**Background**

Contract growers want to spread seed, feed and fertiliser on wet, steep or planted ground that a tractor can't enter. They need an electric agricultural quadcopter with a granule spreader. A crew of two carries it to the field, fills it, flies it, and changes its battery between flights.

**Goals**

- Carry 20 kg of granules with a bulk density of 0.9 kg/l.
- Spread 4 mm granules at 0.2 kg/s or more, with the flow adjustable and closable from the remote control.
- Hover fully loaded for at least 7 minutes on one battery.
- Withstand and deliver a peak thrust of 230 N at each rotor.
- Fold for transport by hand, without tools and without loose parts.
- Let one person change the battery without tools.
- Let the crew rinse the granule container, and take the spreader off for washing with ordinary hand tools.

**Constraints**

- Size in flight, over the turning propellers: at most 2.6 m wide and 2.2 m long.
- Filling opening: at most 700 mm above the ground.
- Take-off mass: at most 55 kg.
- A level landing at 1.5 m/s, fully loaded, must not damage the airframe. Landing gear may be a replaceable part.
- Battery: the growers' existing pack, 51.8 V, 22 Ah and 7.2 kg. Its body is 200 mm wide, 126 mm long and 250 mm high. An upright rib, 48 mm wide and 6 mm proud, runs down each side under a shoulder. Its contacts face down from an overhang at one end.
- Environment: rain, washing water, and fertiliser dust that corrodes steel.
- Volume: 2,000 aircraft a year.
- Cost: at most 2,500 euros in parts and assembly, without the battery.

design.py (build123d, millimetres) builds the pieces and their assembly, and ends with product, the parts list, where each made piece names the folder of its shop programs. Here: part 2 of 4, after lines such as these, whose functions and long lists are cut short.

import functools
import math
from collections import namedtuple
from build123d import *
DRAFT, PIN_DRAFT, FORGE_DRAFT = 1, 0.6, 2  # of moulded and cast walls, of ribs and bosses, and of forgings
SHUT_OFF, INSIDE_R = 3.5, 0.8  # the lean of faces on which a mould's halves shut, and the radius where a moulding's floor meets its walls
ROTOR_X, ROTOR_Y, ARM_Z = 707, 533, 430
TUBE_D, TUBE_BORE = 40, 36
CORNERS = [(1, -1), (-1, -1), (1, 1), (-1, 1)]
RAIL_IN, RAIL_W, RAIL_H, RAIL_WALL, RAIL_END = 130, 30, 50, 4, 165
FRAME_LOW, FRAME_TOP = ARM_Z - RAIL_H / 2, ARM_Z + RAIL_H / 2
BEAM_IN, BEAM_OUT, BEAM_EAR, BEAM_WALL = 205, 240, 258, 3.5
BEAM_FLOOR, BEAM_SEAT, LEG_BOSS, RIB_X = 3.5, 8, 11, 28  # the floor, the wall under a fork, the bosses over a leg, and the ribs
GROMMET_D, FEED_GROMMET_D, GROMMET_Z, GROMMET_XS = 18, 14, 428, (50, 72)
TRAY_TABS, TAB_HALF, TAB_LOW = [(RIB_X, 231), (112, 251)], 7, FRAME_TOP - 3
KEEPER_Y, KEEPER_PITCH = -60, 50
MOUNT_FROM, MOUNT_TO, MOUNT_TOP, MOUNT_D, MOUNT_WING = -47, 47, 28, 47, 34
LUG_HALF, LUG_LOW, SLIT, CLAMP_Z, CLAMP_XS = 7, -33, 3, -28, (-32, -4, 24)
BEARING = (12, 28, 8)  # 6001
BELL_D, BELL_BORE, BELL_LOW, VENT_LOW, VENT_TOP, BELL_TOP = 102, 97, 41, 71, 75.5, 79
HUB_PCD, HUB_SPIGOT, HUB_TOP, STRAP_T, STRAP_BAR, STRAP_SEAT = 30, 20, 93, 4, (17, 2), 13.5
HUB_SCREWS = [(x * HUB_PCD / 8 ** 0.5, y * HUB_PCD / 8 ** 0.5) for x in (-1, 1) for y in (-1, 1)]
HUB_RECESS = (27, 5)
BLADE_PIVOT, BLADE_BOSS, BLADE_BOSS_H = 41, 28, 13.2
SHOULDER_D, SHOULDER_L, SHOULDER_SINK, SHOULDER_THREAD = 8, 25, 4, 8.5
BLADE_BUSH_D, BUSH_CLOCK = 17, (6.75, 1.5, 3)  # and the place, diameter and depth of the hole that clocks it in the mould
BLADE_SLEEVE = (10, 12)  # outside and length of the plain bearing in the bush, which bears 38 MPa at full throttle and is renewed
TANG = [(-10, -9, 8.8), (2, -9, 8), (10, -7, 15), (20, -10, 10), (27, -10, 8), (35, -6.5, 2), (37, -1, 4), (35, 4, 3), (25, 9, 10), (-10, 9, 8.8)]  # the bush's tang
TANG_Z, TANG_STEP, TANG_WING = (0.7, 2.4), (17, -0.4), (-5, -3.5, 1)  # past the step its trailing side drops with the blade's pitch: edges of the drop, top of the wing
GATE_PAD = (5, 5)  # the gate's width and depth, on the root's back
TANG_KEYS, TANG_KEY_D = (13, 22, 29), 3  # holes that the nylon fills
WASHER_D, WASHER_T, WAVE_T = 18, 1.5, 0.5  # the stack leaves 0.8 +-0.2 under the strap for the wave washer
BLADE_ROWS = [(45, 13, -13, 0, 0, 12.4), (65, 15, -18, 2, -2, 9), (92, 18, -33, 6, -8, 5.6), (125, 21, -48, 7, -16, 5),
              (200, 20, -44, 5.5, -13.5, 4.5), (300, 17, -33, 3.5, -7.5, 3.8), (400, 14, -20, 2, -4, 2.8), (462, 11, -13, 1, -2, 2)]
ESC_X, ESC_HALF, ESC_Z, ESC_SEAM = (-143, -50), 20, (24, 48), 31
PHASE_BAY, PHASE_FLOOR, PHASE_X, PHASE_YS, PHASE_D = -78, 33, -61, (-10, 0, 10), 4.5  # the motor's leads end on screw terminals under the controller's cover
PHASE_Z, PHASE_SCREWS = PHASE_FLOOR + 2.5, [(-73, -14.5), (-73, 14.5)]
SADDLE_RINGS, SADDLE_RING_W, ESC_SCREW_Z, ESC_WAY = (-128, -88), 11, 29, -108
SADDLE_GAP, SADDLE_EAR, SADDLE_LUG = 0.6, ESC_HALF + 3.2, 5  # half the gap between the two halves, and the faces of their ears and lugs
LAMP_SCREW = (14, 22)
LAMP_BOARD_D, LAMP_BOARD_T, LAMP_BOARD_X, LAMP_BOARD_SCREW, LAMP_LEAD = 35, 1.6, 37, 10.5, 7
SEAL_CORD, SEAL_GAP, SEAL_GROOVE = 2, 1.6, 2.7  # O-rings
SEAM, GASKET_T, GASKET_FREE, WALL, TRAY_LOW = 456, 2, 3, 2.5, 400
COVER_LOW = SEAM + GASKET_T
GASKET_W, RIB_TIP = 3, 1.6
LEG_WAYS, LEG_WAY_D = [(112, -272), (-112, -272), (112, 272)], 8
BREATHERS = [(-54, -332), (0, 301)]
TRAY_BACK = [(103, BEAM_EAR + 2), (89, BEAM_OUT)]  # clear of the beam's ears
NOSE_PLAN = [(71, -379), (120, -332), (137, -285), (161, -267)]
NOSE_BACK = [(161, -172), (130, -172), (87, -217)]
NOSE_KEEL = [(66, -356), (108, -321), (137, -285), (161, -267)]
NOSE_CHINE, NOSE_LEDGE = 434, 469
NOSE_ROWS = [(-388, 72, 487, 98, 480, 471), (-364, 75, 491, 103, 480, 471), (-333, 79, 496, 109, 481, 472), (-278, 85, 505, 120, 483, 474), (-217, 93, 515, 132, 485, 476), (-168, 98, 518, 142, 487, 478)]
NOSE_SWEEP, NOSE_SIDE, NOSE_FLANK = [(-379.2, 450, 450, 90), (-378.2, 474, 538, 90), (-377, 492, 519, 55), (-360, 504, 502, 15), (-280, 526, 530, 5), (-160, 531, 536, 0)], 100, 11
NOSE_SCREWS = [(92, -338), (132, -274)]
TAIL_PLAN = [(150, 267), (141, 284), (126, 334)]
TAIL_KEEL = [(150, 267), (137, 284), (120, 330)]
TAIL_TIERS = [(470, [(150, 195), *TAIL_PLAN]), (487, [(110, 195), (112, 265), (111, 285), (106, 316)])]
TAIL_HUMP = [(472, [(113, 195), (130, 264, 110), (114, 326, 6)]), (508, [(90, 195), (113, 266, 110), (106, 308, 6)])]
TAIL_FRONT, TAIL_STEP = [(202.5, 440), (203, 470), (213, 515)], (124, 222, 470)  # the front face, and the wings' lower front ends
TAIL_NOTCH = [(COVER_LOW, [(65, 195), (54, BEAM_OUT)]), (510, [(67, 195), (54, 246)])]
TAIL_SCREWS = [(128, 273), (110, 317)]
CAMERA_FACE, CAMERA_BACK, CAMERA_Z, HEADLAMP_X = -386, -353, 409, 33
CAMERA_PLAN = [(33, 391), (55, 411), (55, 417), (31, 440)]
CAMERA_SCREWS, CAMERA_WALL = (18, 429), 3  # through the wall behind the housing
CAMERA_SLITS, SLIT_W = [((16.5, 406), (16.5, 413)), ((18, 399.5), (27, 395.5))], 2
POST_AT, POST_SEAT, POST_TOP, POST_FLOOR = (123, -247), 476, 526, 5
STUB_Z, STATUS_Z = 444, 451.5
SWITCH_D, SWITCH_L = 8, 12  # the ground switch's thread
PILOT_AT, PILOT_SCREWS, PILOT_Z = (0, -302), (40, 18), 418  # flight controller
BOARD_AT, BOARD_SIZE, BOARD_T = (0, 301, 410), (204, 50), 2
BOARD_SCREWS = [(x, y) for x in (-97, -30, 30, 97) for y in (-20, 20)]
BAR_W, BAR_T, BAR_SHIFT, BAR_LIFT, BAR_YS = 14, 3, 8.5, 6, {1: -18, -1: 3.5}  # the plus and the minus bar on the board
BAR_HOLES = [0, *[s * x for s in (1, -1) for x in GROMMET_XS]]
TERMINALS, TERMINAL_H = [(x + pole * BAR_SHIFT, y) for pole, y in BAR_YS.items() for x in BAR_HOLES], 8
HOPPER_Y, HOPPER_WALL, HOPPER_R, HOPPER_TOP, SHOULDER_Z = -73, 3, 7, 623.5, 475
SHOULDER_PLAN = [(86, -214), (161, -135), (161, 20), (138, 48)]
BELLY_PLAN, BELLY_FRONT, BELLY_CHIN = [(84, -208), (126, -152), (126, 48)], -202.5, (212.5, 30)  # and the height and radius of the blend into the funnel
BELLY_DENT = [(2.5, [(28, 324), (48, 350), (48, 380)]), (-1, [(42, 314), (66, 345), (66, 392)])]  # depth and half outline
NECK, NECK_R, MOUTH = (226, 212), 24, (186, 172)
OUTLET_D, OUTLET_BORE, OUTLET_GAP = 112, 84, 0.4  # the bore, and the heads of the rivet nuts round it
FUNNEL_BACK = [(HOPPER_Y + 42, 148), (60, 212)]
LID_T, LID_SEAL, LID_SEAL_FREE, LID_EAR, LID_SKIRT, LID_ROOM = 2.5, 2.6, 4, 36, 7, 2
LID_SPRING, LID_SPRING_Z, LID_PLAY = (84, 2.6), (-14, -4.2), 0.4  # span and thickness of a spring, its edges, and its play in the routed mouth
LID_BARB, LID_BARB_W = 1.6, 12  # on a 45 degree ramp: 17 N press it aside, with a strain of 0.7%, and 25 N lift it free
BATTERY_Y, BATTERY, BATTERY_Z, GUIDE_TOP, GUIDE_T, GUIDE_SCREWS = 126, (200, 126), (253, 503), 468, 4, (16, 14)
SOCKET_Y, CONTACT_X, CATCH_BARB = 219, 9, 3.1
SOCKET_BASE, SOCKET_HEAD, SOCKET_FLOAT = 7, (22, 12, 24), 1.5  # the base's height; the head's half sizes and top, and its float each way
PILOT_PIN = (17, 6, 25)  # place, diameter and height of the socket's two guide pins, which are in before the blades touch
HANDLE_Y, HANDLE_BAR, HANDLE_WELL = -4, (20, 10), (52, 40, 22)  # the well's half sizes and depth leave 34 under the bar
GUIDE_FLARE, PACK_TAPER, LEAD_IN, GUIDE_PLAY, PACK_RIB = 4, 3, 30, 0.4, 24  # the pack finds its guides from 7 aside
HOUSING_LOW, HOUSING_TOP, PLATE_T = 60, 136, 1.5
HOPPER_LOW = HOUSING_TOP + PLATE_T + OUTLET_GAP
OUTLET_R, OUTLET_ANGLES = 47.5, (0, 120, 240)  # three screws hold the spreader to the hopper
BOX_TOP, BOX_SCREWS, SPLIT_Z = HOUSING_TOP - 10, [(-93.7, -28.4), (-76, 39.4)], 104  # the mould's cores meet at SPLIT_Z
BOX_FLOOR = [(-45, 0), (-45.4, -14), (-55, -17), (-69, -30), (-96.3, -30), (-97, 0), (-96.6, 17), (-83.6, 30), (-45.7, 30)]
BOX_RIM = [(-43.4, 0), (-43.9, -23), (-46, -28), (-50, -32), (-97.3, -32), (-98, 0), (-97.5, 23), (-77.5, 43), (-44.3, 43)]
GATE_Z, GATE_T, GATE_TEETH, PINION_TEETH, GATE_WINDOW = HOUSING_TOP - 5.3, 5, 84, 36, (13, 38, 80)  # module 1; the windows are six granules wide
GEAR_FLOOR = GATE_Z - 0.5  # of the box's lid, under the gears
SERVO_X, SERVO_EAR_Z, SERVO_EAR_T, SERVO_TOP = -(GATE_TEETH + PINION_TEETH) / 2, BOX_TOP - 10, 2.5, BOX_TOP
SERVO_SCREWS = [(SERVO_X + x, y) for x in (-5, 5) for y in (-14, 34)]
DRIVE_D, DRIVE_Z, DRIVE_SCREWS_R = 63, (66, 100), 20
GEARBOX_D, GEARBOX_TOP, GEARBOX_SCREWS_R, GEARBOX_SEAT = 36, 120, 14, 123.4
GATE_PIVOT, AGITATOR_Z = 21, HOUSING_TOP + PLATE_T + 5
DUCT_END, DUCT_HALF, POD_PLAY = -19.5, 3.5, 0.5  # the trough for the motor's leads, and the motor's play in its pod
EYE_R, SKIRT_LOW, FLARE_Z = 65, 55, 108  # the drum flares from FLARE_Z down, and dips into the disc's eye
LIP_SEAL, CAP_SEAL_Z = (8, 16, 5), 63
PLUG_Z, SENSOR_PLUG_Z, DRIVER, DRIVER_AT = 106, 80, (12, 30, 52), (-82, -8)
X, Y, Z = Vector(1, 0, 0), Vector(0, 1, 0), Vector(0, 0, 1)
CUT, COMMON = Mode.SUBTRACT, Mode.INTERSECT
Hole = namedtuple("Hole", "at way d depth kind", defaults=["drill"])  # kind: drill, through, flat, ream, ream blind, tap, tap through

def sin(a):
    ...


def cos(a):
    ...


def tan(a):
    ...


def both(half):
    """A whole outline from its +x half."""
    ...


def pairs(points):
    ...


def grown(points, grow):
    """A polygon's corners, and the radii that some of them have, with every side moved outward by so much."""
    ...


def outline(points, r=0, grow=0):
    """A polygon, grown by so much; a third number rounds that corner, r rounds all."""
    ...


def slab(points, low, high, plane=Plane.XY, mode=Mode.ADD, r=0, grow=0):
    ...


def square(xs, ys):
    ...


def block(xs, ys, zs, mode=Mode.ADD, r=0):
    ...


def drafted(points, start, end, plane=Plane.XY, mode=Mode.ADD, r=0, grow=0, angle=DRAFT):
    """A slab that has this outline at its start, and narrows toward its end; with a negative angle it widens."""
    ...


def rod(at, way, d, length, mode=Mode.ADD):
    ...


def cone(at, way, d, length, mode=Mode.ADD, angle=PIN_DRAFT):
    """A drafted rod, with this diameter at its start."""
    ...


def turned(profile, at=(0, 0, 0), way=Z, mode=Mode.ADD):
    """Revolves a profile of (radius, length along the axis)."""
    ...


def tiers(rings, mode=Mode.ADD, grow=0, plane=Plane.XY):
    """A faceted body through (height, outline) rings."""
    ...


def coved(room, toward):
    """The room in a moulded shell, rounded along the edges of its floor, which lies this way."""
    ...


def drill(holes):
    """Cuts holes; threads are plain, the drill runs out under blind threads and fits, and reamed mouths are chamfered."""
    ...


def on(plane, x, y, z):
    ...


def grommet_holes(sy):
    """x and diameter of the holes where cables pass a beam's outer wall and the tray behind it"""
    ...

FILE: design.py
def make_bearing_ring(outer):
    with BuildPart() as p:
        a, b = (8.6, BEARING[1] / 2) if outer else (BEARING[0] / 2, 8.55)
        turned([(a, 0.3), (12, 0.3), (12, 0), (b, 0), (b, BEARING[2]), (12, BEARING[2]), (12, BEARING[2] - 0.3), (a, BEARING[2] - 0.3)] if outer else [(a, 0), (b, 0), (b, BEARING[2]), (a, BEARING[2])])
    return p.part


def hub_holes():
    holes = [Hole((x, y, HUB_TOP - HUB_RECESS[1]), -Z, 4.5, HUB_TOP - HUB_RECESS[1] - BELL_TOP, "through") for x, y in HUB_SCREWS]
    return holes + [Hole((s * BLADE_PIVOT, 0, HUB_TOP), -Z, 6, HUB_TOP - BELL_TOP, "tap through") for s in (1, -1)]


def hub_pilots():
    """The blade screws' shoulders stand in these, so that their threads take no shear"""
    return [Hole((s * BLADE_PIVOT, 0, HUB_TOP), -Z, SHOULDER_D, SHOULDER_SINK, "ream") for s in (1, -1)]


def make_hub_plate():
    with BuildPart() as p:
        slab(both([(18, -18, 10), (BLADE_PIVOT + 10, -10, 9), (BLADE_PIVOT + 10, 10, 9), (18, 18, 10)]), BELL_TOP, HUB_TOP)
        block((-HUB_RECESS[0], HUB_RECESS[0]), (-20, 20), (HUB_TOP - HUB_RECESS[1], HUB_TOP), CUT)
        rod((0, 0, BELL_TOP), Z, HUB_SPIGOT, HUB_TOP - BELL_TOP, CUT)
        drill(hub_holes() + hub_pilots())
    return p.part


def strap_holes():
    return [Hole((s * BLADE_PIVOT, 0, STRAP_T), -Z, SHOULDER_D, STRAP_T, "ream") for s in (1, -1)]


def make_hub_strap():
    """A raised bar on two round pads; it ties the screws' heads together."""
    width, rise = STRAP_BAR
    with BuildPart() as p:
        with BuildSketch() as pads:
            Rectangle(2 * BLADE_PIVOT, width)
            with GridLocations(2 * BLADE_PIVOT, 0, 2, 1):
                Circle(BLADE_BOSS / 2)
            fillet(pads.vertices().filter_by(lambda v: abs(v.Y) > 1), 6.5)
        extrude(amount=STRAP_T)
        with BuildSketch(Plane.XY.offset(STRAP_T)):
            SlotCenterToCenter(2 * BLADE_PIVOT, width)
            with GridLocations(2 * BLADE_PIVOT, 0, 2, 1):
                Circle(STRAP_SEAT / 2, mode=CUT)
        extrude(amount=rise)
        drill(strap_holes())
    return p.part


def blade_stations(count=22):
    """BLADE_ROWS at even steps, on curves that never overshoot them; x from the pivot."""
    rows = BLADE_ROWS
    rates = [[(v - u) / (b[0] - a[0]) for u, v in zip(a, b)] for a, b in zip(rows, rows[1:])]
    slopes = [rates[0], *([2 * p * q / (p + q) if p * q > 0 else 0 for p, q in zip(a, b)] for a, b in zip(rates, rates[1:])), rates[-1]]
    out = []
    for i in range(count):
        r = rows[0][0] + i * (rows[-1][0] - rows[0][0]) / (count - 1)
        k = max(j for j in range(len(rows) - 1) if rows[j][0] <= r)
        h = rows[k + 1][0] - rows[k][0]
        t = (r - rows[k][0]) / h
        row = [(1 + 2 * t) * (1 - t) ** 2 * a + t * (1 - t) ** 2 * h * p + t * t * (3 - 2 * t) * b + t * t * (t - 1) * h * q for a, b, p, q in zip(rows[k], rows[k + 1], slopes[k], slopes[k + 1])]
        out.append((r - BLADE_PIVOT, *row[1:]))
    return out


def aerofoil(x, lead, trail, lead_z, trail_z, thick):
    """A section with blunt edges: oval at the root, nearly flat underneath further out."""
    land, blend = 0.6, min(x / 60, 1)
    sides = []
    for s, share in ((1, 0.5 + 0.35 * blend), (-1, 0.5 - 0.35 * blend)):
        points = []
        for u in (0, 0.04, 0.14, 0.3, 0.5, 0.7, 0.88, 1):
            full = (1 - blend) * 2 * (u * (1 - u)) ** 0.5 + blend * 2.6 * u ** 0.5 * (1 - u)
            points.append(Vector(x, lead + (trail - lead) * u, lead_z + (trail_z - lead_z) * u + s * (land + (thick - 2 * land) * share * full)))
        sides.append(points)
    top, under = sides
    spline = lambda points: Edge.make_spline(points, parameters=[0, 0.07, 0.17, 0.32, 0.51, 0.7, 0.88, 1])
    return Wire([spline(top), Edge.make_line(top[-1], under[-1]), spline(under), Edge.make_line(under[0], top[0])])


def bush_holes():
    h, (x, d, depth) = BLADE_BOSS_H / 2, BUSH_CLOCK
    return [Hole((0, 0, h), -Z, BLADE_SLEEVE[0], BLADE_BOSS_H, "ream"), Hole((x, 0, h), -Z, d, depth)]


def tang_keys():
    return [Hole((x, 0, TANG_Z[1]), -Z, TANG_KEY_D, TANG_Z[1] - TANG_STEP[1], "through") for x in TANG_KEYS]


def tang_rebate(edge, side):
    """Outline of a cut that runs out of the tang's tip and of one side."""
    return [(TANG_STEP[0], 20 * side), (TANG_STEP[0], edge, 3.5), (45, edge), (45, 20 * side)]


def bush_blank():
    """The room that a bush takes in its blade."""
    (low, top), floor, (upper, lower, wing) = TANG_Z, TANG_STEP[1], TANG_WING
    with BuildPart() as p:
        slab(TANG, floor, top)
        slab(tang_rebate(upper, -1), wing, top, mode=CUT)
        slab(tang_rebate(lower, 1), floor, low, mode=CUT)
        rod((0, 0, -BLADE_BOSS_H / 2), Z, BLADE_BUSH_D, BLADE_BOSS_H)
        drill(tang_keys())
    return p.part


@functools.cache
def make_blade_bush():
    """Moulded into the blade's root. Its tang leads the pull past the neck into the eye, and cores it out; 1.5 to 4 mm of nylon cover it"""
    with BuildPart() as p:
        add(bush_blank())
        drill(bush_holes())
    return p.part


def make_blade_bush_cw():
    with BuildPart() as p:
        mirror(make_blade_bush(), Plane.XZ)
    return p.part


@functools.cache
def blade_blank():
    h, r = BLADE_BOSS_H / 2, BLADE_BOSS / 2
    with BuildPart() as p:
        add(Solid.make_loft([aerofoil(*row) for row in blade_stations()]))
        turned([(0, -h), (r - 0.2, -h), (r, 0), (r - 0.2, h), (0, h)])
        block((-r, 2 - r), (-GATE_PAD[0] / 2, GATE_PAD[0] / 2), (-GATE_PAD[1] / 2, GATE_PAD[1] / 2))
        rod((0, 0, h), Z, WASHER_D + 1, 2, CUT)  # seat of the upper washer
    return p.part


@functools.cache
def make_blade_ccw():
    """The root is solid round its bush: it carries 1.8 kN in a hover and 3.6 kN at full throttle. Blades are paired within 0.2 g."""
    with BuildPart() as p:
        add(blade_blank())
        add(bush_blank(), mode=CUT)
    return p.part


def make_blade_cw():
    with BuildPart() as p:
        mirror(make_blade_ccw(), Plane.XZ)
    return p.part


def make_blade_screw():
    """Low-head shoulder screw, 8 x 25, M6."""
    grip, tip, r = SHOULDER_L, -SHOULDER_L - SHOULDER_THREAD, SHOULDER_D / 2 - 0.01
    with BuildPart() as p:
        turned([(0, tip), (2.4, tip), (3, tip + 0.6), (3, -grip), (r, -grip), (r, 0), (6.5, 0), (6.5, 2), (6, 2.5), (0, 2.5)])
        with BuildSketch(Plane.XY.offset(2.5)):
            RegularPolygon(2, 6, major_radius=False)
        extrude(amount=-3, mode=CUT)
    return p.part


def make_speed_controller():
    (a, b), (low, top), w = ESC_X, ESC_Z, ESC_HALF
    with BuildPart() as p:
        block(ESC_X, (-w, w), (low, top - 4), r=3)
        for xs in ((a + 1, a + 6), (a + 40, a + 52), (PHASE_BAY - 3, PHASE_BAY)):
            block(xs, (-w + 2, w - 2), (top - 4, top), r=1)
        for x in [*range(a + 9, a + 40, 4), a + 55, a + 59]:  # fins
            block((x - 0.8, x + 0.8), (-w + 4, w - 4), (top - 4, top - 1))
        with BuildSketch(Plane.XY.offset(ESC_SEAM)), Locations(((a + b) / 2, 0)):  # seam of the case
            Rectangle(b - a + 2, 2 * w + 2)
            RectangleRounded(b - a - 1, 2 * w - 1, 2.5, mode=CUT)
        extrude(amount=0.6, mode=CUT)
        block((PHASE_BAY, b), (-w, w), (PHASE_FLOOR, top), CUT)
        for y in PHASE_YS:
            block((PHASE_X - 8, PHASE_X), (y - 3.5, y + 3.5), (PHASE_FLOOR, PHASE_FLOOR + 6))
            rod((PHASE_X - 4, y, PHASE_FLOOR + 6), Z, 6, 2.5)
        drill([Hole((x, s * w, ESC_SCREW_Z), Y * -s, 3, 7) for x in SADDLE_RINGS for s in (1, -1)] + [Hole((x, y, PHASE_FLOOR), -Z, 3, 7) for x, y in PHASE_SCREWS])
    return p.part


def make_terminal_cover():
    """The controller's outboard end; it lifts off beside the motor's bell."""
    (a, b), w, top = (PHASE_BAY + 0.2, -BELL_D / 2 - 2), ESC_HALF, ESC_Z[1]
    with BuildPart() as p:
        block((a, b), (-w, w), (PHASE_FLOOR, top), r=2)
        block((a + 4, b - 7), (-w - 1, w + 1), (top - 9, top + 3), r=2)
        block((PHASE_X - 8.5, b - 2), (-w + 2, w - 2), (PHASE_FLOOR, top - 2), CUT)
        for y in PHASE_YS:
            block((b - 2, b), (y - PHASE_D / 2, y + PHASE_D / 2), (PHASE_FLOOR, PHASE_Z + PHASE_D / 2), CUT)
        drill([Hole((x, y, top + 3), -Z, d, depth) for x, y in PHASE_SCREWS for d, depth in ((6.2, 3), (3.4, 20))])
    return p.part


def saddle_body():
    """The outside of one half; origin between its rings."""
    reach, h, ring = (SADDLE_RINGS[1] - SADDLE_RINGS[0]) / 2, SADDLE_RING_W / 2, MOUNT_D / 2
    with BuildPart() as p:
        rod((-reach - h - 1, 0, 0), X, MOUNT_D, 2 * (reach + h + 1))
        slab([(0, LUG_LOW), (SADDLE_LUG, LUG_LOW), (SADDLE_LUG, 0), (SADDLE_EAR, 0), (SADDLE_EAR, 40), (0, 40)], -40, 40, Plane.YZ)
        with BuildPart(mode=COMMON):
            for x in (-reach, reach):
                drafted(square((x - h, x + h), (LUG_LOW + 1, ESC_SCREW_Z + 4.5)), -SADDLE_GAP, -ring - 1, Plane.XZ, r=2)
        with BuildPart():
            rod((-reach, 0, 0), X, MOUNT_D - 2, 2 * reach)
            slab([(0, 0), (ring - 1, 0), (ring - 1, 4), (21, 12), (17, ESC_Z[0] - 0.3), (0, ESC_Z[0])], -reach, reach, Plane.YZ)
            block((-40, 40), (-40, SADDLE_GAP), (-40, 40), CUT)
    return p.part


def saddle_room():
    """What the tube, the controller and its leads take of a half, and the pockets in its rings"""
    reach, h, seat = (SADDLE_RINGS[1] - SADDLE_RINGS[0]) / 2, SADDLE_RING_W / 2, ESC_HALF + 0.1
    finger = lambda x, half: [(x + u, y) for u, y in both([(half, 0), (half - seat * tan(DRAFT), seat)])]
    with BuildPart() as p:
        slab([(0, 3), (19.3, 4), (18.5, 11.5), (14.3, ESC_Z[0] + 1), (0, ESC_Z[0] + 1)], -reach, reach, Plane.YZ)
        slab(finger(0, reach - h), 0, 40, mode=COMMON)
        rod((-30, 0, 0), X, TUBE_D + 0.06, 60)
        slab([(0, ESC_Z[0] - seat * tan(SHUT_OFF)), (seat, ESC_Z[0]), (seat, 40), (0, 40)], -30, 30, Plane.YZ)
        for x in (-reach, reach):
            slab(finger(x, h - WALL), 7, 40)
    return p.part


def make_saddle():
    """Two like halves: screws draw their lugs together, and the controller's case ties their ears."""
    with BuildPart() as p:
        add(saddle_body())
        add(saddle_room(), mode=CUT)
        drill([Hole((x - ESC_WAY, 0, z), Y, 3.4, 30) for x in SADDLE_RINGS for z in (ESC_SCREW_Z, CLAMP_Z + 1)])
    return p.part


def make_lamp_lens():
    """Its spigot seals in the tube's bore with an O-ring, which the board keeps on; two posts inside carry the board."""
    x, (y, z), back = MOUNT_TO, LAMP_SCREW, LAMP_BOARD_X + LAMP_BOARD_T
    groove = TUBE_BORE / 2 - SEAL_GAP
    lug = lambda half, low, high: both([(half, low, half - 0.5), (half, high)])
    with BuildPart() as p:
        turned([(0, x + 19), (6.5, x + 19, 2), (8, x + 13), (14, x + 11.5, 8), (19.8, x + 6, 5), (20, x), (17.85, x), (17.75, back + SEAL_GROOVE), (groove, back + SEAL_GROOVE), (groove, back), (0, back)], way=X)
        slab(both([(19, 8), (19, MOUNT_TOP - 1, 2)]), x, x + 2, Plane.YZ)
        extrude(Plane.YZ.offset(x) * outline(lug(4.5, -27, -15)), 9, dir=X, taper=2)
        extrude(Plane.YZ.offset(x) * outline(lug(2.2, -24.8, -20.3)), 6.8, dir=X, taper=2, mode=CUT)
        turned([(0, x + 16.8), (4.5, x + 16.8, 1.4), (6, x + 10.8, 2), (12.5, x + 9, 3), (14.75, x + 5, 3), (14.9, back), (0, back)], way=X, mode=CUT)
        for s in (1, -1):
            turned([(0, 0), (2.4, 0), (2.7, 19), (0, 19)], (back, s * LAMP_BOARD_SCREW, 0), X)
            drill([Hole((back, s * LAMP_BOARD_SCREW, 0), X, 1.7, 6), Hole((x, s * y, z), X, 3.4, 2)])
    return p.part


def make_lamp_board():
    with BuildPart() as p:
        rod((0, 0, 0), Z, LAMP_BOARD_D, LAMP_BOARD_T)
        drill([Hole((s * LAMP_BOARD_SCREW, 0, 0), Z, 2.4, LAMP_BOARD_T) for s in (1, -1)])
    return p.part


# ---------------------------------------------------------------- covers


@functools.cache
def nose_body(inset):
    """The nose cover's outer body, or with an inset the room in it."""
    def steps(y, half, low, step, top, foot):
        side = [(175, 440), (175, NOSE_LEDGE - 1), (step + 1, foot), (step - 1, top), (half + 6, low - 4), (half, low), (half - (550 - low) * tan(NOSE_FLANK), 550)]
        return Plane.XZ.offset(-y) * outline(both([(x - inset * 0.9, z - inset) for x, z in side]))

    def sky(x):
        poles = [Vector(x, y + inset * sin(slope), (side if x else middle) - inset * cos(slope)) for y, middle, side, slope in NOSE_SWEEP]
        round_it = [poles[-1], (x, poles[-1].Y, 570), (x, -400, 570), (x, -400, poles[0].Z), poles[0]]
        return Face(Wire([Edge.make_bezier(*poles), *Wire.make_polygon(round_it, close=False).edges()]))

    (x, y), (u, v) = NOSE_PLAN[:2]
    beyond = (x - 5 * (u - x) / (v - y), y - 5)  # the corners' facets run on, and the sweep trims them
    with BuildPart() as p:
        loft([steps(*row) for row in NOSE_ROWS])
        drafted(both([beyond, *NOSE_PLAN[1:], *NOSE_BACK]), COVER_LOW - bool(inset), 545, mode=COMMON, grow=-inset)
        loft([sky(x) for x in (-NOSE_SIDE, 0, NOSE_SIDE)], mode=CUT)
    return p.part


def cover_walls(sy, screws, body):
    """Bosses for the screws that come up from the tray, and the rib that closes the bay on its gasket"""
    bay = both([(200, sy * 400), (200, sy * TRAY_BACK[0][1]), *[(x, sy * y) for x, y in TRAY_BACK]])
    with BuildPart() as p:
        drafted(bay, COVER_LOW, 540, grow=(RIB_TIP - GASKET_W) / 2, angle=-PIN_DRAFT)
        drafted(bay, COVER_LOW, 540, mode=CUT, grow=-(RIB_TIP + GASKET_W) / 2, angle=PIN_DRAFT)
        for x, y in pairs(screws):
            cone((x, y, COVER_LOW), Z, 7, 70, angle=-PIN_DRAFT)
            cone((x, y, COVER_LOW), Z, 2.9, 70, CUT, 0.5)
        add(body, mode=COMMON)
    return p.part


def post_well(at):
    with BuildPart() as p:
        cone(at, Z, 33.4, 60, angle=-DRAFT)
    return p.part


def make_nose_cover():
    posts = [(x, y, POST_SEAT) for x, y in pairs([POST_AT])]
    with BuildPart() as cups:
        for at in posts:
            cone(Vector(at) - Z * POST_FLOOR, Z, 38, 25, angle=-DRAFT)
        add(nose_body(1), mode=COMMON)
    with BuildPart() as p:
        add(nose_body(0))
        add(nose_body(WALL), mode=CUT)
        add([cover_walls(-1, NOSE_SCREWS, nose_body(1)), cups.part])
        for at in posts:
            cone(Vector(at) - Z * POST_FLOOR, Z, 34.6, POST_FLOOR, angle=5)
            add(post_well(at), mode=CUT)
            rod(at, -Z, 10.3, POST_FLOOR, CUT)
    return p.part


def tray_plan(sy, low=False):
    """A tray's outline at the seam, or at its floor."""
    plan = (NOSE_PLAN, NOSE_KEEL)[low] if sy < 0 else (TAIL_PLAN, TAIL_KEEL)[low][::-1]
    return both([*plan, (plan[-1][0], sy * TRAY_BACK[0][1]), *[(x, sy * y) for x, y in TRAY_BACK]])


@functools.cache
def tray_body(sy, inset):
    plan, share = tray_plan(sy), inset / (NOSE_CHINE - TRAY_LOW)
    floor = [(a + (c - a) * share, b + (d - b) * share) for (a, b), (c, d) in zip(tray_plan(sy, True), plan)]
    with BuildPart() as p:
        loft([Plane.XY.offset(z) * outline(points, grow=(z - SEAM) * tan(DRAFT) - inset) for z, points in ((TRAY_LOW + inset, floor), (NOSE_CHINE, plan), (SEAM, plan))], ruled=True)
    return p.part


def tray_back(z):
    """How far from the middle a tray's back is, at this height."""
    return BEAM_OUT + (SEAM - z) * tan(DRAFT)


def tray_ways(sy):
    return [Hole((x, sy * BEAM_OUT, GROMMET_Z), Y * sy, d, WALL + 1.5) for x, d in grommet_holes(sy)]


def screw_well(x, y):
    with BuildPart() as p:
        cone((x, y, COVER_LOW - 4.5), -Z, 7.6, COVER_LOW - TRAY_LOW, angle=-PIN_DRAFT)
    return p.part


def tray(sy, screws):
    """What both trays have: the shell, tabs that hang on the beam, screw wells, cable ways and a breather"""
    with BuildPart() as wells:
        for x, y in pairs(screws):
            cone((x, y, SEAM - 0.5), -Z, 11.5, SEAM - TRAY_LOW, angle=-PIN_DRAFT)
        add(tray_body(sy, 1), mode=COMMON)
    with BuildPart() as p:
        add(tray_body(sy, 0))
        add(coved(tray_body(sy, WALL), -Z), mode=CUT)
        add(wells.part)
        for x, y in pairs(screws):
            cone((x, y, SEAM - 0.5), Z, 7.5, GASKET_T + 0.5, angle=5)
            add(screw_well(x, y), mode=CUT)
            rod((x, y, COVER_LOW), -Z, 3.9, 5, CUT)
        for (x, y), wall in zip(pairs(TRAY_TABS), [BEAM_OUT] * 2 + [TRAY_BACK[0][1]] * 2):
            drafted(square((x - TAB_HALF, x + TAB_HALF), (sy * (y - 5.5), sy * (wall + 2))), SEAM, TAB_LOW, r=1.5)
            rod((x, sy * y, TAB_LOW), Z, 4.5, 5, CUT)
        drill(tray_ways(sy))
        drill([Hole((x, y, TRAY_LOW), Z, d, WALL) for places, d in ((LEG_WAYS, LEG_WAY_D), (BREATHERS, 5)) for x, y in places if y * sy > 0])
    return p.part


def camera_recess():
    """The room that the camera's housing stands in, open below"""
    (x, _), *upper = CAMERA_PLAN[2:3] + CAMERA_PLAN[2:]
    with BuildPart() as p:
        drafted(both([(x + 1, TRAY_LOW - 5), *upper]), -CAMERA_BACK, 440, Plane.XZ, grow=0.4, angle=-PIN_DRAFT)
    return p.part


def camera_ways():
    """The leads' holes are filled with silicone"""
    places = [(x, CAMERA_Z, 8) for x in (-HEADLAMP_X, 0, HEADLAMP_X)] + [(s * CAMERA_SCREWS[0], CAMERA_SCREWS[1], 3.9) for s in (1, -1)]
    return [*[Hole((x, CAMERA_BACK, z), Y, d, CAMERA_WALL + 1.5) for x, z, d in places], Hole((0, NOSE_PLAN[0][1], STATUS_Z), Y, 5, WALL + 1)]


def nose_tray_blank():
    floor, (x, _), top = TRAY_LOW + WALL, CAMERA_PLAN[2], CAMERA_PLAN[-1][1] + WALL + 1
    back = lambda z: CAMERA_BACK + CAMERA_WALL + (CAMERA_SCREWS[1] - z) * tan(PIN_DRAFT)
    with BuildPart() as hood:
        slab(both([(x + 1, TRAY_LOW - 5), *CAMERA_PLAN[2:]]), 340, 400, Plane.XZ, grow=WALL + 0.5)
        slab([(-400, TRAY_LOW), (back(TRAY_LOW), TRAY_LOW), (back(top), top), (-400, top)], -80, 80, Plane.YZ, COMMON)
        add(tray_body(-1, 1), mode=COMMON)
    with BuildPart() as p:
        add(tray(-1, NOSE_SCREWS))
        add(hood.part)
        add(camera_recess(), mode=CUT)
        drill(camera_ways())
        for a, b in CORNERS:
            at = (PILOT_AT[0] + a * PILOT_SCREWS[0], PILOT_AT[1] + b * PILOT_SCREWS[1], PILOT_Z - 8)
            cone(at, -Z, 7, at[2] - floor + 1, angle=-DRAFT)
            rod(at, -Z, 2.4, at[2] - floor, CUT)
    return p.part


def make_nose_tray():
    side = switch_plane()
    with BuildPart() as p:
        add(nose_tray_blank())
        drill([Hole(on(side, 0, 0, 1), -side.z_dir, SWITCH_D + 0.2, WALL + 2)])
    return p.part


def gasket(sy):
    """A closed ring on the tray's rim"""
    with BuildPart() as p:
        slab(tray_plan(sy), 0, GASKET_FREE)
        slab(tray_plan(sy), 0, GASKET_FREE, mode=CUT, grow=-GASKET_W)
    return p.part


def make_nose_gasket():
    return gasket(-1)


def make_rear_gasket():
    return gasket(1)


def camera_body(inset):
    with BuildPart() as p:
        drafted(both(CAMERA_PLAN), -CAMERA_BACK, -CAMERA_FACE - inset, Plane.XZ, r=4 - inset, grow=0.2 - inset, angle=PIN_DRAFT)
    return p.part


def make_camera_housing():
    face, deep = -CAMERA_FACE, CAMERA_BACK - CAMERA_FACE
    with BuildPart() as p:
        add(camera_body(0))
        add(coved(camera_body(WALL), -Y), mode=CUT)
        for x, bore, window in ((-HEADLAMP_X, 20.2, 18), (0, 19.2, 12), (HEADLAMP_X, 20.2, 18)):
            cone((x, CAMERA_FACE + 1, CAMERA_Z), Y, bore + 4.4, 11, angle=1.5)
            turned([(0, 0), (window / 2 + 1, 0), (window / 2, 1), (window / 2, WALL), (bore / 2, WALL), (bore / 2 + 0.25, 12), (0, 12)], (x, CAMERA_FACE, CAMERA_Z), Y, CUT)
        for s in (1, -1):  # screwed from behind
            at = (s * CAMERA_SCREWS[0], CAMERA_BACK, CAMERA_SCREWS[1])
            cone(at, -Y, 6.5, deep - 1, angle=-PIN_DRAFT)
            cone(at, -Y, 2.9, deep - WALL, CUT, 0.5)
        with BuildSketch(Plane.XZ.offset(face)):
            for a, b in [[Vector(s * x, z) for x, z in ends] for ends in CAMERA_SLITS for s in (1, -1)]:
                SlotCenterPoint((a + b) / 2, a, SLIT_W)
        extrude(amount=-WALL, mode=CUT)
    return p.part


@functools.cache
def tail_body(inset):
    (x, y, z), lowered = TAIL_STEP, lambda rings: [(z - inset, both(plan)) for z, plan in rings]
    (eave, plan), upper = lowered(TAIL_TIERS)
    with BuildPart() as p:
        loft([Plane.XY.offset(high) * outline(points, grow=-inset - less) for high, points, less in ((COVER_LOW, plan, 0), (eave, plan, 0.2), (*upper, 0))], ruled=True)
        tiers(lowered([(high, [(u - inset, v - inset, *r) for u, v, *r in plan]) for high, plan in TAIL_HUMP]))
        slab([*TAIL_FRONT, (180, 515), (180, 440)], -200, 200, Plane.YZ, CUT, grow=inset)
        for s in (1, -1):
            drafted(square((s * x, s * 170), (190, y)), z - inset - 0.5, 500, mode=CUT, grow=inset, angle=-2 * DRAFT)
        tiers([(high, both(notch)) for high, notch in TAIL_NOTCH], CUT, inset)
    return p.part


def make_rear_cover():
    with BuildPart() as p:
        add(tail_body(0))
        add(tail_body(WALL), mode=CUT)
        add(cover_walls(1, TAIL_SCREWS, tail_body(1)))
    return p.part


def stub_hole():
    stub = stub_plane()
    return Hole(on(stub, 0, 0, 1), -stub.z_dir, 6.2, WALL + 2)


def rear_tray_blank():
    floor = TRAY_LOW + WALL
    with BuildPart() as p:
        add(tray(1, TAIL_SCREWS))
        for x, y in BOARD_SCREWS:
            at = (BOARD_AT[0] + x, BOARD_AT[1] + y, BOARD_AT[2])
            cone(at, -Z, 6, at[2] - floor + 1, angle=-DRAFT)
            rod(at, -Z, 2.3, 8.2, CUT)
    return p.part


def make_rear_tray():
    with BuildPart() as p:
        add(rear_tray_blank())
        drill([stub_hole()])
    return p.part


def tray_side(a, b, share):
    """On a tray's upright wall, at this share of the way between two corners; Z points outward"""
    a, b = Vector(*a, SEAM), Vector(*b, SEAM)
    out = (b - a).cross(Z).normalized()
    down = -Z - out * tan(DRAFT)
    return Plane(a + (b - a) * share + down * (SEAM - STUB_Z), x_dir=-down, z_dir=out - Z * tan(DRAFT))


def stub_plane():
    return tray_side(TAIL_PLAN[1], TAIL_PLAN[2], 0.15)


def switch_plane():
    return tray_side(NOSE_PLAN[1], NOSE_PLAN[2], 0.5)

def make_distribution_board():
    with BuildPart() as p:
        block((-BOARD_SIZE[0] / 2, BOARD_SIZE[0] / 2), (-BOARD_SIZE[1] / 2, BOARD_SIZE[1] / 2), (0, BOARD_T))
        drill([Hole((x, y, 0), Z, 3.2, BOARD_T) for x, y in BOARD_SCREWS])
        with Locations(*TERMINALS), GridLocations(4.43, 4.43, 3, 3):  # Wuerth REDCUBE pins
            Cylinder(0.925, 2 * BOARD_T, mode=CUT)
    return p.part


def make_bus_bar():
    """The battery's lug is bolted on its middle, and two arms' on each half: 4.4 A/mm2 at full throttle"""
    with BuildPart() as p:
        with BuildSketch():
            RectangleRounded(2 * GROMMET_XS[1] + BAR_W, BAR_W, 3)
            with Locations(*[(x, 0) for x in BAR_HOLES]):
                Circle(2.75, mode=CUT)
        extrude(amount=BAR_T)
    return p.part


# ---------------------------------------------------------------- hopper and battery


def lump(plan, side, front):
    """The round-edged body that three outlines have in common."""
    with BuildPart() as p:
        slab(both(plan), 0, 700, grow=-HOPPER_R)
        slab(side, -200, 200, Plane.YZ, COMMON, grow=-HOPPER_R)
        slab(both(front), -300, 300, Plane.XZ, COMMON, grow=-HOPPER_R)
        offset(amount=HOPPER_R, kind=Kind.ARC)
    return p.part


def hollow_edges(body):
    """The sharp inside edges of a body."""
    sides = {}
    for face in body.faces():
        for edge in face.edges():
            sides.setdefault(edge, []).append(face.normal_at(edge @ 0.5))
    hollow = [e for e, n in sides.items() if n[0].get_angle(n[-1]) > 5 and body.is_inside(e @ 0.5 + (n[0] - n[-1]).normalized() * 0.3)]
    return sorted(hollow, key=lambda e: [round(v, 1) for v in e @ 0.5])


@functools.cache
def hopper_body():
    """The hopper as it leaves the mould."""
    w, d, y, floor, back = NECK[0] / 2, NECK[1] / 2, HOPPER_Y, HOPPER_LOW, BELLY_PLAN[-1][1]
    with BuildPart() as neck:
        block((-w, w), (y - d, y + d), (570, HOPPER_TOP), r=NECK_R)
        fillet(neck.edges().group_by(Axis.Z)[-1], 4.5)
    with BuildPart() as p:
        add(lump(SHOULDER_PLAN, [(-216, SHOULDER_Z), (60, SHOULDER_Z), (60, 572), (36, 593), (-174, 593), (-216, 552)], [(170, 470), (170, 556), (112, 597)]))
        add(lump([(160, -125), (160, -5)], [(-150, 495), (-78, 461), (-26, 461), (-12, 495), (-12, 520), (-150, 520)], [(170, 450), (170, 530)]))
        add(lump(BELLY_PLAN, [(BELLY_FRONT, 520), (BELLY_FRONT, *BELLY_CHIN), (y - 42, 148), *FUNNEL_BACK, (60, 520)], [(140, 520), (140, 215), (30, 140)]))
        fillet(hollow_edges(p.part), 6)
        add(neck.part)
        fillet(hollow_edges(p.part), 6)
        turned([(0, floor), (OUTLET_D / 2, floor, 4.5), (OUTLET_D / 2, 190), (0, 190)], (0, y, 0))
        for s in (1, -1):  # grooves for the keepers
            rings = [(s * x, [(KEEPER_Y + a * half, z) for a, z in ((-1, low), (1, low), (1, high), (-1, high))]) for x, half, low, high in ((119, 42, 403, 413), (133, 62, 396.5, 421))]
            tiers(rings, CUT, plane=Plane.YZ)
        tiers([(-BELLY_FRONT - deep, both(half)) for deep, half in BELLY_DENT], CUT, plane=Plane.XZ)
        for z in (320, 450):  # beads that stiffen the back, and run out the way the mould opens
            slab([(back + 2, z - 16), (back - 5, z - 6), (back - 5, z + 6), (back + 2, z + 16)], -140, 140, Plane.YZ, CUT)
    return p.part


def hopper_room():
    with BuildPart() as p:
        add(hopper_body())
        offset(amount=-HOPPER_WALL, kind=Kind.ARC)
    return p.part


def sensor_plane():
    """Low on the funnel's back, where the sensor passes the frame when the hopper is lifted out; Z points outward"""
    a, b = (Vector(0, *p) for p in FUNNEL_BACK)
    return Plane(a + (b - a) * 0.45, x_dir=X, z_dir=(b - a).cross(X))


def outlet_screws():
    return [(OUTLET_R * cos(a), OUTLET_R * sin(a)) for a in OUTLET_ANGLES]


def hopper_holes():
    holes = [Hole((x, HOPPER_Y + y, HOPPER_LOW), Z, 6, HOPPER_WALL + 0.5, "through") for x, y in outlet_screws()]
    return holes + [Hole(sensor_plane().origin, -sensor_plane().z_dir, 12, HOPPER_WALL, "through")]


def make_hopper():
    with BuildPart() as p:
        add(hopper_body())
        add(hopper_room(), mode=CUT)
        block((-MOUTH[0] / 2, MOUTH[0] / 2), (HOPPER_Y - MOUTH[1] / 2, HOPPER_Y + MOUTH[1] / 2), (HOPPER_TOP - 5, HOPPER_TOP + 1), CUT, 15)
        rod((0, HOPPER_Y, HOPPER_LOW), Z, OUTLET_BORE, 2 * HOPPER_WALL, CUT)
        drill(hopper_holes())
    return p.part


def lid_sides():
    """The mouth's four edges: X runs along each, and Z points out of the mouth."""
    return [Plane(way * half, x_dir=Z.cross(way), z_dir=way) for axis, half in ((X, MOUTH[0] / 2), (Y, MOUTH[1] / 2)) for way in (axis, -axis)]


def lid_slot(side, reach):
    """Frees a spring from the skirt above it"""
    (span, t), high = LID_SPRING, LID_SPRING_Z[1]
    with BuildPart() as p:
        slab(square((-span / 2, span / 2), (high, -LID_SEAL)), -LID_PLAY - t - 0.5, reach, side)
    return p.part


def make_lid():
    """Origin on its underside. Ears wrap the neck's corners, clear of them; a skirt locates it in the routed mouth, and a spring in each side of the skirt catches under the rim."""
    w, d, catch = NECK[0] / 2 + LID_ROOM, NECK[1] / 2 + LID_ROOM, -LID_SEAL - HOPPER_WALL
    t, low, face, ear = LID_SPRING[1], LID_SPRING_Z[0], -LID_PLAY, (w + WALL - LID_EAR, d + WALL - LID_EAR)
    neck, mouth = square((-w, w), (-d, d)), square((-MOUTH[0] / 2, MOUTH[0] / 2), (-MOUTH[1] / 2, MOUTH[1] / 2))
    barb = [(catch - face + 0.5, face - 0.5), (low + 0.5, face - 0.5), (catch - LID_BARB - 0.6, LID_BARB), (catch - LID_BARB, LID_BARB)]
    with BuildPart() as p:
        drafted(neck, 0, -LID_SKIRT, r=NECK_R + LID_ROOM + WALL, grow=WALL)
        drafted(neck, 0, -LID_SKIRT, mode=CUT, r=NECK_R + LID_ROOM, angle=-DRAFT)
        drafted(square((-ear[0], ear[0]), (-200, 200)), 0, -LID_SKIRT, mode=CUT, angle=-DRAFT)
        drafted(square((-200, 200), (-ear[1], ear[1])), 0, -LID_SKIRT, mode=CUT, angle=-DRAFT)
        slab(neck, 0, LID_T, r=NECK_R + LID_ROOM + WALL, grow=WALL)
        for s in (1, -1):
            block((-ear[0], ear[0]), (s * (NECK[1] / 2 + 1), s * 200), (0, LID_T), CUT)
            block((s * (NECK[0] / 2 + 1), s * 200), (-ear[1], ear[1]), (0, LID_T), CUT)
        drill([Hole((a * (w - 11), b * (d - 11), LID_T), -Z, 2.5, 1.2) for a, b in CORNERS])
        with BuildPart():  # the skirt
            drafted(mouth, 0, low, r=15, grow=face, angle=PIN_DRAFT)
            drafted(mouth, 0, low, mode=CUT, r=15 - t, grow=face - t, angle=-PIN_DRAFT)
        for side in lid_sides():  # a barb, and over it the land that the lid is shut on
            across = Plane(side.origin, x_dir=Z, z_dir=side.x_dir)
            slab(barb, -LID_BARB_W / 2, LID_BARB_W / 2, across)
            slab(square((-LID_SEAL, 0), (face - 0.5, LID_BARB + 0.6)), -LID_BARB_W / 2, LID_BARB_W / 2, across)
            add(lid_slot(side, face), mode=CUT)
        for k in (-50, 50):  # ribs
            block((k - 0.8, k + 0.8), (2 - MOUTH[1] / 2, MOUTH[1] / 2 - 2), (-3, 0))
            block((2 - MOUTH[0] / 2, MOUTH[0] / 2 - 2), (k - 0.8, k + 0.8), (-3, 0))
        fillet([e for e in p.edges().filter_by_position(Axis.Z, 0, 0) if abs(e.center().X) < MOUTH[0] / 2 - t and abs(e.center().Y) < MOUTH[1] / 2 - t], INSIDE_R)
    return p.part


def lid_seal_rings():
    """Its outside and its inside."""
    w, d = MOUTH[0] / 2, MOUTH[1] / 2
    return [grown([(x, y, 15) for x, y in square((-w, w), (-d, d))], out) for out in (9, 4)]


def make_lid_seal():
    """Soft EPDM foam of 4 kPa, which pushes back with 15 N"""
    with BuildPart() as p:
        for ring, mode in zip(lid_seal_rings(), (Mode.ADD, CUT)):
            slab(ring, -LID_SEAL_FREE, 0, mode=mode)
    return p.part


def make_battery():
    w, d, (low, top) = BATTERY[0] / 2, BATTERY[1] / 2, BATTERY_Z
    (wide, long, deep), (bar, thick), (pin_x, pin, high) = HANDLE_WELL, HANDLE_BAR, PILOT_PIN
    rise, plug, under = top + 22, SOCKET_Y - BATTERY_Y, FRAME_TOP + SOCKET_HEAD[2] + 1
    with BuildPart() as p:
        slab(both([(w - 7, -d), (w, -d + 7), (w, d - 7), (w - 7, d)]), low, top)
        chamfer(p.edges().group_by(Axis.Z)[0], PACK_TAPER)
        for s in (1, -1):
            slab(both([(PACK_RIB - PACK_TAPER, low + 4), (PACK_RIB, low + 4 + PACK_TAPER / math.tan(math.radians(LEAD_IN))), (PACK_RIB, GUIDE_TOP)]), *sorted((s * w, s * (w + 6))), Plane.YZ)
            block((s * w, s * (w + 9)), (-34, 34), (GUIDE_TOP, GUIDE_TOP + 8))
            for y in (-44, 44):
                block((s * (w - 2), s * (w + 1)), (y - 4, y + 4), (low + 14, top - 20), CUT)
            for x in (71, 78, 85):  # ridges
                block((s * x, s * (x + 4)), (-d + 10, d - 6), (top, top + 3), r=1.5)
        block((-wide, wide), (HANDLE_Y - long, HANDLE_Y + long), (top - deep, top), CUT, 8)
        slab(both([(wide + 14, top), (wide + 14, rise - 8), (wide + 6, rise)]), -HANDLE_Y - bar / 2, -HANDLE_Y + bar / 2, Plane.XZ)
        block((-wide, wide), (-d, d), (top, rise - thick), CUT)
        fillet([e for e in p.edges().filter_by(Axis.X) if e.center().Z > top + 5], 4)
        for x in (-wide, 7 - wide, wide - 7, wide):  # grooves across the handle
            block((x - 1, x + 1), (-d, d), (rise - 1, rise), CUT)
        block((-48, 48), (HANDLE_Y + long + 6, plug + 16), (under, top + 4), r=5)
        for x in (-CONTACT_X, 0, CONTACT_X):  # blade contacts, with the data pins between them
            block((x - 1.5, x + 1.5), (plug - 7, plug + 7), (under - (16 if x else 10), under))
        for s in (1, -1):  # funnels for the socket's guide pins
            turned([(0, 0), (pin / 2 + 2, 0), (pin / 2 + 0.1, 2), (pin / 2 + 0.1, high - 0.5), (0, high - 0.5)], (s * pin_x, plug, under), mode=CUT)
    return p.part


def socket_foot(grow):
    """The flange and neck by which the socket's head floats in its base."""
    with BuildPart() as p:
        block((-16.5 - grow, 16.5 + grow), (-9.5 - grow, 9.5 + grow), (2, 5), r=2)
        block((-13.5 - grow, 13.5 + grow), (-6.5 - grow, 6.5 + grow), (5, SOCKET_BASE), r=2)
    return p.part


def make_battery_socket():
    with BuildPart() as p:
        block((-20, 20), (-13, 13), (0, SOCKET_BASE), r=3)
        block((-RIB_X - 6, RIB_X + 6), (-12, 4), (0, 4), r=3)
        block((-16, 16), (-8, 4), (GROMMET_Z - 8 - FRAME_TOP, 0), r=2)
        add(socket_foot(SOCKET_FLOAT), mode=CUT)
        drill([Hole((s * RIB_X, -3, 0), Z, 4.5, 4) for s in (1, -1)])
    return p.part


def make_socket_head():
    """Follows the pack on its guide pins, so that the blades carry current and no load; their slots are flared, and narrow to the sprung contacts"""
    (w, d, top), (pin_x, pin, high) = SOCKET_HEAD, PILOT_PIN
    with BuildPart() as p:
        add(socket_foot(0))
        block((-w, w), (-d, d), (SOCKET_BASE, top), r=3)
        for s in (1, -1):
            turned([(0, 0), (pin / 2, 0), (pin / 2, high - 4), (1, high), (0, high)], (s * pin_x, 0, top))
        for x in (-CONTACT_X, 0, CONTACT_X):
            tiers([(z, [(x - a, -b), (x + a, -b), (x + a, b), (x - a, b)]) for z, a, b in ((8, 1.5, 7.5), (18, 1.5, 7.5), (top - 3, 2, 7.5), (top, 3.5, 9))], CUT)
    return p.part


def guide_back():
    """The edge of a guide that faces the rail, in x and z."""
    face = BATTERY[0] / 2 + GUIDE_PLAY - RAIL_IN
    return [(face + 5, -45), (0, -25), (0, 25), (-11, GUIDE_TOP - ARM_Z + 0.3)]


def make_battery_guide():
    """A channel for the battery's rib, its mouth flared both ways; origin on the rail's inner face."""
    face, top, half = BATTERY[0] / 2 + GUIDE_PLAY - RAIL_IN, GUIDE_TOP - ARM_Z, PACK_RIB + GUIDE_PLAY
    throat, outer = top - GUIDE_FLARE / tan(LEAD_IN), half + 3
    with BuildPart() as p:
        for s in (1, -1):
            drafted([(s * y, z) for y, z in ((half, -44.5), (outer, -44.5), (outer, throat - 1), (outer + GUIDE_FLARE + 0.5, top - 0.1), (half + GUIDE_FLARE, top - 0.1), (half, throat))], face, 0, Plane.YZ, angle=-PIN_DRAFT)
        slab([(face, -45), *guide_back(), (face + GUIDE_FLARE, top + 0.3), (face, throat)], -40, 40, Plane.XZ, COMMON)
        slab([(-GUIDE_T, -24.5), *guide_back()[1:], (-14, top - 2), (-GUIDE_T, 24)], -half - 1, half + 1, Plane.XZ)
        drill([Hole((0, a * GUIDE_SCREWS[0], b * GUIDE_SCREWS[1]), -X, 4.5, GUIDE_T) for a, b in CORNERS])
    return p.part


def catch_hook():
    """The hook's back from its root to its tip, and its front; in x and z."""
    x, ledge = BATTERY[0] / 2 + 9 + 2 * GUIDE_PLAY - RAIL_IN, GUIDE_TOP - ARM_Z + 8.3
    return [(0, -21), (x + 6.5, -20.5), (x + 4.2, -18), (x + 3.4, ledge + 14)], [(x + 1.4, ledge + 14), (x - CATCH_BARB, ledge + 1.2), (x - CATCH_BARB, ledge + 0.05), (x, ledge), (x, -22), (x + 2.5, -24.5), (0, -25)]


def catch_window():
    """The room behind the hook, through which it is moulded"""
    back = catch_hook()[0]
    with BuildPart() as p:
        slab([*back, (0, back[-1][1])], -12, 12, Plane.XZ)
        drafted(square((-10.5, 10.5), (-30, 70)), 0, -30, Plane.YZ, COMMON, angle=SHUT_OFF)
    return p.part


def make_battery_catch():
    """The right guide, with a sprung hook over the battery's shoulder: one hand pushes it aside, the other lifts"""
    back, front = catch_hook()
    with BuildPart() as hook:
        slab(back + front, -12, 12, Plane.XZ)
        drafted(square((-8.4, 8.4), (-30, 70)), 0, -30, Plane.YZ, COMMON)
    with BuildPart() as p:
        add(make_battery_guide())
        add(catch_window(), mode=CUT)
        add(hook.part)
    return p.part


# ---------------------------------------------------------------- spreader: origin on its axis, at floor level


def drive_screws(r):
    return [(r * cos(a), r * sin(a)) for a in (0, 120, 240)]


def drum_profile(inset):
    r = OUTLET_D / 2 - inset
    return [(0, SKIRT_LOW), (r + 6.6, SKIRT_LOW), (r, FLARE_Z), (r + inset / 8, HOUSING_TOP), (0, HOUSING_TOP)]


def chute():
    """The room in the drum, narrowest where the mould's cores meet."""
    r = OUTLET_D / 2 - WALL
    with BuildPart() as p:
        turned([(0, SKIRT_LOW), (r + 6.6, SKIRT_LOW), (r - 0.2, SPLIT_Z), (r + 0.4, HOUSING_TOP), (0, HOUSING_TOP)])
    return p.part


def box_ring(z):
    share = (z - HOUSING_LOW) / (BOX_TOP - HOUSING_LOW)
    return [(a + (c - a) * share, b + (d - b) * share) for (a, b), (c, d) in zip(BOX_FLOOR, BOX_RIM)]


def box_body(inset):
    """The servo's box, which tapers downward; or with an inset the room in it."""
    with BuildPart() as p:
        tiers([(z, box_ring(z)) for z in (HOUSING_LOW + inset, BOX_TOP)], grow=-inset)
    return p.part


def box_seat():
    """The room over the box for its gasket and lid."""
    with BuildPart() as p:
        drafted(BOX_RIM, BOX_TOP, HOUSING_TOP + 1, angle=-DRAFT)
    return p.part


def under_box():
    """The drum's skirt stops at the box's floor"""
    with BuildPart() as p:
        drafted(BOX_FLOOR, HOUSING_LOW, SKIRT_LOW - 1, angle=-DRAFT)
    return p.part


def plug_plane(z):
    """On the box's slanted corner; Z points outward"""
    (a, b), (c, _) = ([Vector(*p, high) for p in box_ring(high)[6:8]] for high in (z, z + 10))
    return Plane((a + b) / 2, x_dir=b - a, z_dir=(c - a).cross(b - a))


def plug_holes():
    return [Hole(p.origin, -p.z_dir, d, WALL + 0.5, "through") for p, d in ((plug_plane(PLUG_Z), 12), (plug_plane(SENSOR_PLUG_Z), 8))]


def pod_room():
    pod, neck, under = DRIVE_D / 2 + POD_PLAY, GEARBOX_D / 2 + 0.3, HOUSING_TOP - LIP_SEAL[2] - 3
    with BuildPart() as p:
        turned([(0, HOUSING_LOW), (pod + 0.9, HOUSING_LOW), (pod + 0.15, HOUSING_LOW + 0.8), (pod - 0.3, DRIVE_Z[1] + 2), (neck, GEARBOX_TOP - 2.6), (neck - 0.1, GEARBOX_TOP), (GATE_PIVOT / 2, under), (0, under)])
    return p.part


def housing_blank():
    low, top, r, seat = HOUSING_LOW, HOUSING_TOP, OUTLET_D / 2, GATE_Z - 0.2
    pod, neck, wall, lip = DRIVE_D / 2 + POD_PLAY + WALL, GEARBOX_D / 2 + 0.3, DUCT_HALF + 2, LIP_SEAL[1] / 2
    with BuildPart() as hub:  # the drive's pod on two spokes and a trough, clear of the gate's windows
        turned([(0, low), (pod, low), (pod + 0.5, SPLIT_Z - 1), (pod + 0.5, SPLIT_Z), (neck + 3.2, GEARBOX_TOP), (GATE_WINDOW[0], seat), (GATE_PIVOT / 2, seat), (GATE_PIVOT / 2 - 0.1, top), (0, top)])
        for a in (45, -45):
            slab([(-1.1, 75), (1.1, 75), (1.5, SPLIT_Z), (0, SPLIT_Z + 3), (-1.5, SPLIT_Z)], pod - 4, r + 4, Plane.YZ.rotated((0, 0, a)))
        slab([(-wall, SPLIT_Z - WALL), (wall, SPLIT_Z - WALL), (wall + 0.3, SPLIT_Z), (wall, BOX_TOP), (-wall, BOX_TOP), (-wall - 0.3, SPLIT_Z)], BOX_RIM[0][0] - 2, -GATE_PIVOT / 2 - 2, Plane.YZ)
        turned(drum_profile(1), mode=COMMON)
        add(pod_room(), mode=CUT)
        with BuildPart():
            for x, y in drive_screws(GEARBOX_SCREWS_R):
                cone((x, y, GEARBOX_TOP), Z, 9, 9, angle=-DRAFT)
            add(pod_room(), mode=COMMON)
    with BuildPart() as posts:
        for x, y in BOX_SCREWS:
            cone((x, y, BOX_TOP), -Z, 5, BOX_TOP - low, angle=-PIN_DRAFT)
        add(box_body(1), mode=COMMON)
    with BuildPart() as p:
        turned(drum_profile(0))
        add([chute(), under_box()], mode=CUT)
        add([box_body(0), hub.part])
        for a, (x, y) in zip(OUTLET_ANGLES, outlet_screws()):  # bosses on ribs, for the screws into the hopper
            cone((x, y, SPLIT_Z), Z, 8.4, top - SPLIT_Z)
            drafted(square((OUTLET_R, r - 1), (-1.7, 1.7)), SPLIT_Z, top, Plane.XY.rotated((0, 0, a)), angle=PIN_DRAFT)
        add([coved(box_body(WALL), -Z), box_seat()], mode=CUT)
        add(posts.part)
        drafted(square((BOX_RIM[0][0] - 5, DUCT_END), (-DUCT_HALF, DUCT_HALF)), BOX_TOP, SPLIT_Z, mode=CUT)
        turned([(0, GEARBOX_TOP), (4.5, GEARBOX_TOP), (4.5, top - LIP_SEAL[2]), (lip, top - LIP_SEAL[2]), (lip + 0.06, top), (0, top)], mode=CUT)
        for x, y in drive_screws(GEARBOX_SCREWS_R):
            cone((x, y, GEARBOX_SEAT), Z, 6, seat - GEARBOX_SEAT, CUT, -DRAFT)
            rod((x, y, GEARBOX_TOP), Z, 3.4, 4, CUT)
        for x, y in BOX_SCREWS:
            cone((x, y, BOX_TOP), -Z, 2.4, 16, CUT)
        for x, y in outlet_screws():
            cone((x, y, SPLIT_Z), Z, 4.3, top - SPLIT_Z, CUT, -0.55)
    return p.part


def make_spreader_housing():
    with BuildPart() as p:
        add(housing_blank())
        drill(plug_holes())
    return p.part


def box_plan():
    """The box's rim, with a tongue over the trough."""
    (x, _), *rest = grown(BOX_RIM, -0.3)
    wall, end = DUCT_HALF + 2, DUCT_END + 2
    return [(x, wall), (end, wall), (end, -wall), (x, -wall), *rest]


def box_gasket_holes():
    return [Hole((x, y, 0), Z, d, GASKET_FREE) for places, d in ((BOX_SCREWS, 3), (SERVO_SCREWS, 6), ([(SERVO_X, 0)], 12.5)) for x, y in places]


def make_box_gasket():
    """Lies on the box's rim and on the servo, and grips the servo's neck"""
    with BuildPart() as p:
        slab(box_plan(), 0, GASKET_FREE)
        drill(box_gasket_holes())
    return p.part


def make_box_lid():
    """Carries the servo, and shuts the electrics off from the gears; what the teeth carry in runs out by a notch in the back"""
    low, floor, top, plan = BOX_TOP + GASKET_T, GEAR_FLOOR, HOUSING_TOP, box_plan()
    with BuildPart() as p:
        drafted(plan[4:], floor, top)
        drafted(plan[4:], floor, top, mode=CUT, grow=-2, angle=-DRAFT)
        drafted(square((SERVO_X + 6, 0), (-60, 60)), floor, top, mode=CUT, angle=-DRAFT)
        drafted(square((SERVO_X - 8, 0), (0, 60)), floor, top, mode=CUT, angle=-DRAFT)
        slab(plan, low, floor)
        for x, y in BOX_SCREWS:
            cone((x, y, floor), Z, 6.2, top - floor, angle=DRAFT)
            cone((x, y, low), Z, 3.3, top - low, CUT)
        for x, y in SERVO_SCREWS:
            cone((x, y, low), -Z, 6, low - SERVO_EAR_Z - SERVO_EAR_T, angle=DRAFT)
            cone((x, y, low), -Z, 2.2, low - SERVO_EAR_Z, CUT, -PIN_DRAFT)
        rod((SERVO_X, 0, low), Z, 13.6, floor - low, CUT)
    return p.part


def pod_cap_holes():
    return [Hole((x, y, HOUSING_LOW), Z, 3.4, DRIVE_Z[0] - HOUSING_LOW, "through") for x, y in drive_screws(DRIVE_SCREWS_R)]


def cap_radii():
    """Of the pod's cap, and of its groove."""
    r = DRIVE_D / 2 + POD_PLAY
    return r - 0.1, r + 0.1 - SEAL_GAP


def make_pod_cap():
    """Closes the drive's pod from below, holds the lower seal and leads the motor's heat into the disc's draught"""
    low, top, (r, root), lip = HOUSING_LOW, DRIVE_Z[0], cap_radii(), LIP_SEAL[1] / 2
    a, b = (CAP_SEAL_Z + s * SEAL_GROOVE / 2 for s in (-1, 1))
    with BuildPart() as p:
        turned([(lip + 0.4, low), (r - 0.5, low), (r, low + 0.5), (r, a), (root, a), (root, b), (r, b), (r, top - 0.5), (r - 0.5, top), (5, top), (5, low + LIP_SEAL[2]), (lip, low + LIP_SEAL[2]), (lip, low + 0.4)])
        drill(pod_cap_holes())
    return p.part


def windows(middle):
    inner, outer, span = GATE_WINDOW
    with BuildSketch() as s:
        Circle(outer)
        Circle(inner, mode=CUT)
        for turn in (90, 270):
            add(outline([(0, 0), *[(3 * outer * cos(middle + turn + a), 3 * outer * sin(middle + turn + a)) for a in (span / 2 - 90, 90 - span / 2)]]), mode=CUT)
        fillet(s.vertices(), 2)
    return s.sketch


def gear_teeth(teeth, angles):
    """Involute teeth of module 1 at these angles, with 0.2 of backlash, on their root circle."""
    pitch = teeth / 2
    base, root = pitch * cos(20), pitch - 1.25
    involute = lambda r: math.degrees(math.tan(a := math.acos(min(base / r, 1))) - a)
    half = lambda r: math.degrees((math.pi / 2 - 0.2) / teeth) + involute(pitch) - involute(r)
    flank = [(r, half(r)) for r in (root - 0.3, pitch - 0.2, pitch + 1)]
    with BuildSketch() as s:
        Circle(root)
        for a in angles:
            left, right = ([(r * cos(a + k * h), r * sin(a + k * h)) for r, h in flank] for k in (1, -1))
            add(Face(Wire([Edge.make_three_point_arc(*right), Edge.make_line(right[-1], left[-1]), Edge.make_three_point_arc(*left[::-1]), Edge.make_line(left[0], right[0])])))
    return s.sketch


def make_gate():
    with BuildPart() as p:
        extrude(gear_teeth(GATE_TEETH, [180 - k * 360 / GATE_TEETH for k in range(-3, 25)]), GATE_T, dir=Z)
        extrude(windows(0), GATE_T, dir=Z, mode=CUT)
        rod((0, 0, 0), Z, GATE_PIVOT + 0.5, GATE_T, CUT)
    return p.part


def flatted(d, flat):
    """A round section with one flat, that far from its axis."""
    with BuildSketch() as s:
        Circle(d / 2)
        add(outline([(flat, -d), (d, -d), (d, d), (flat, d)]), mode=CUT)
    return s.sketch
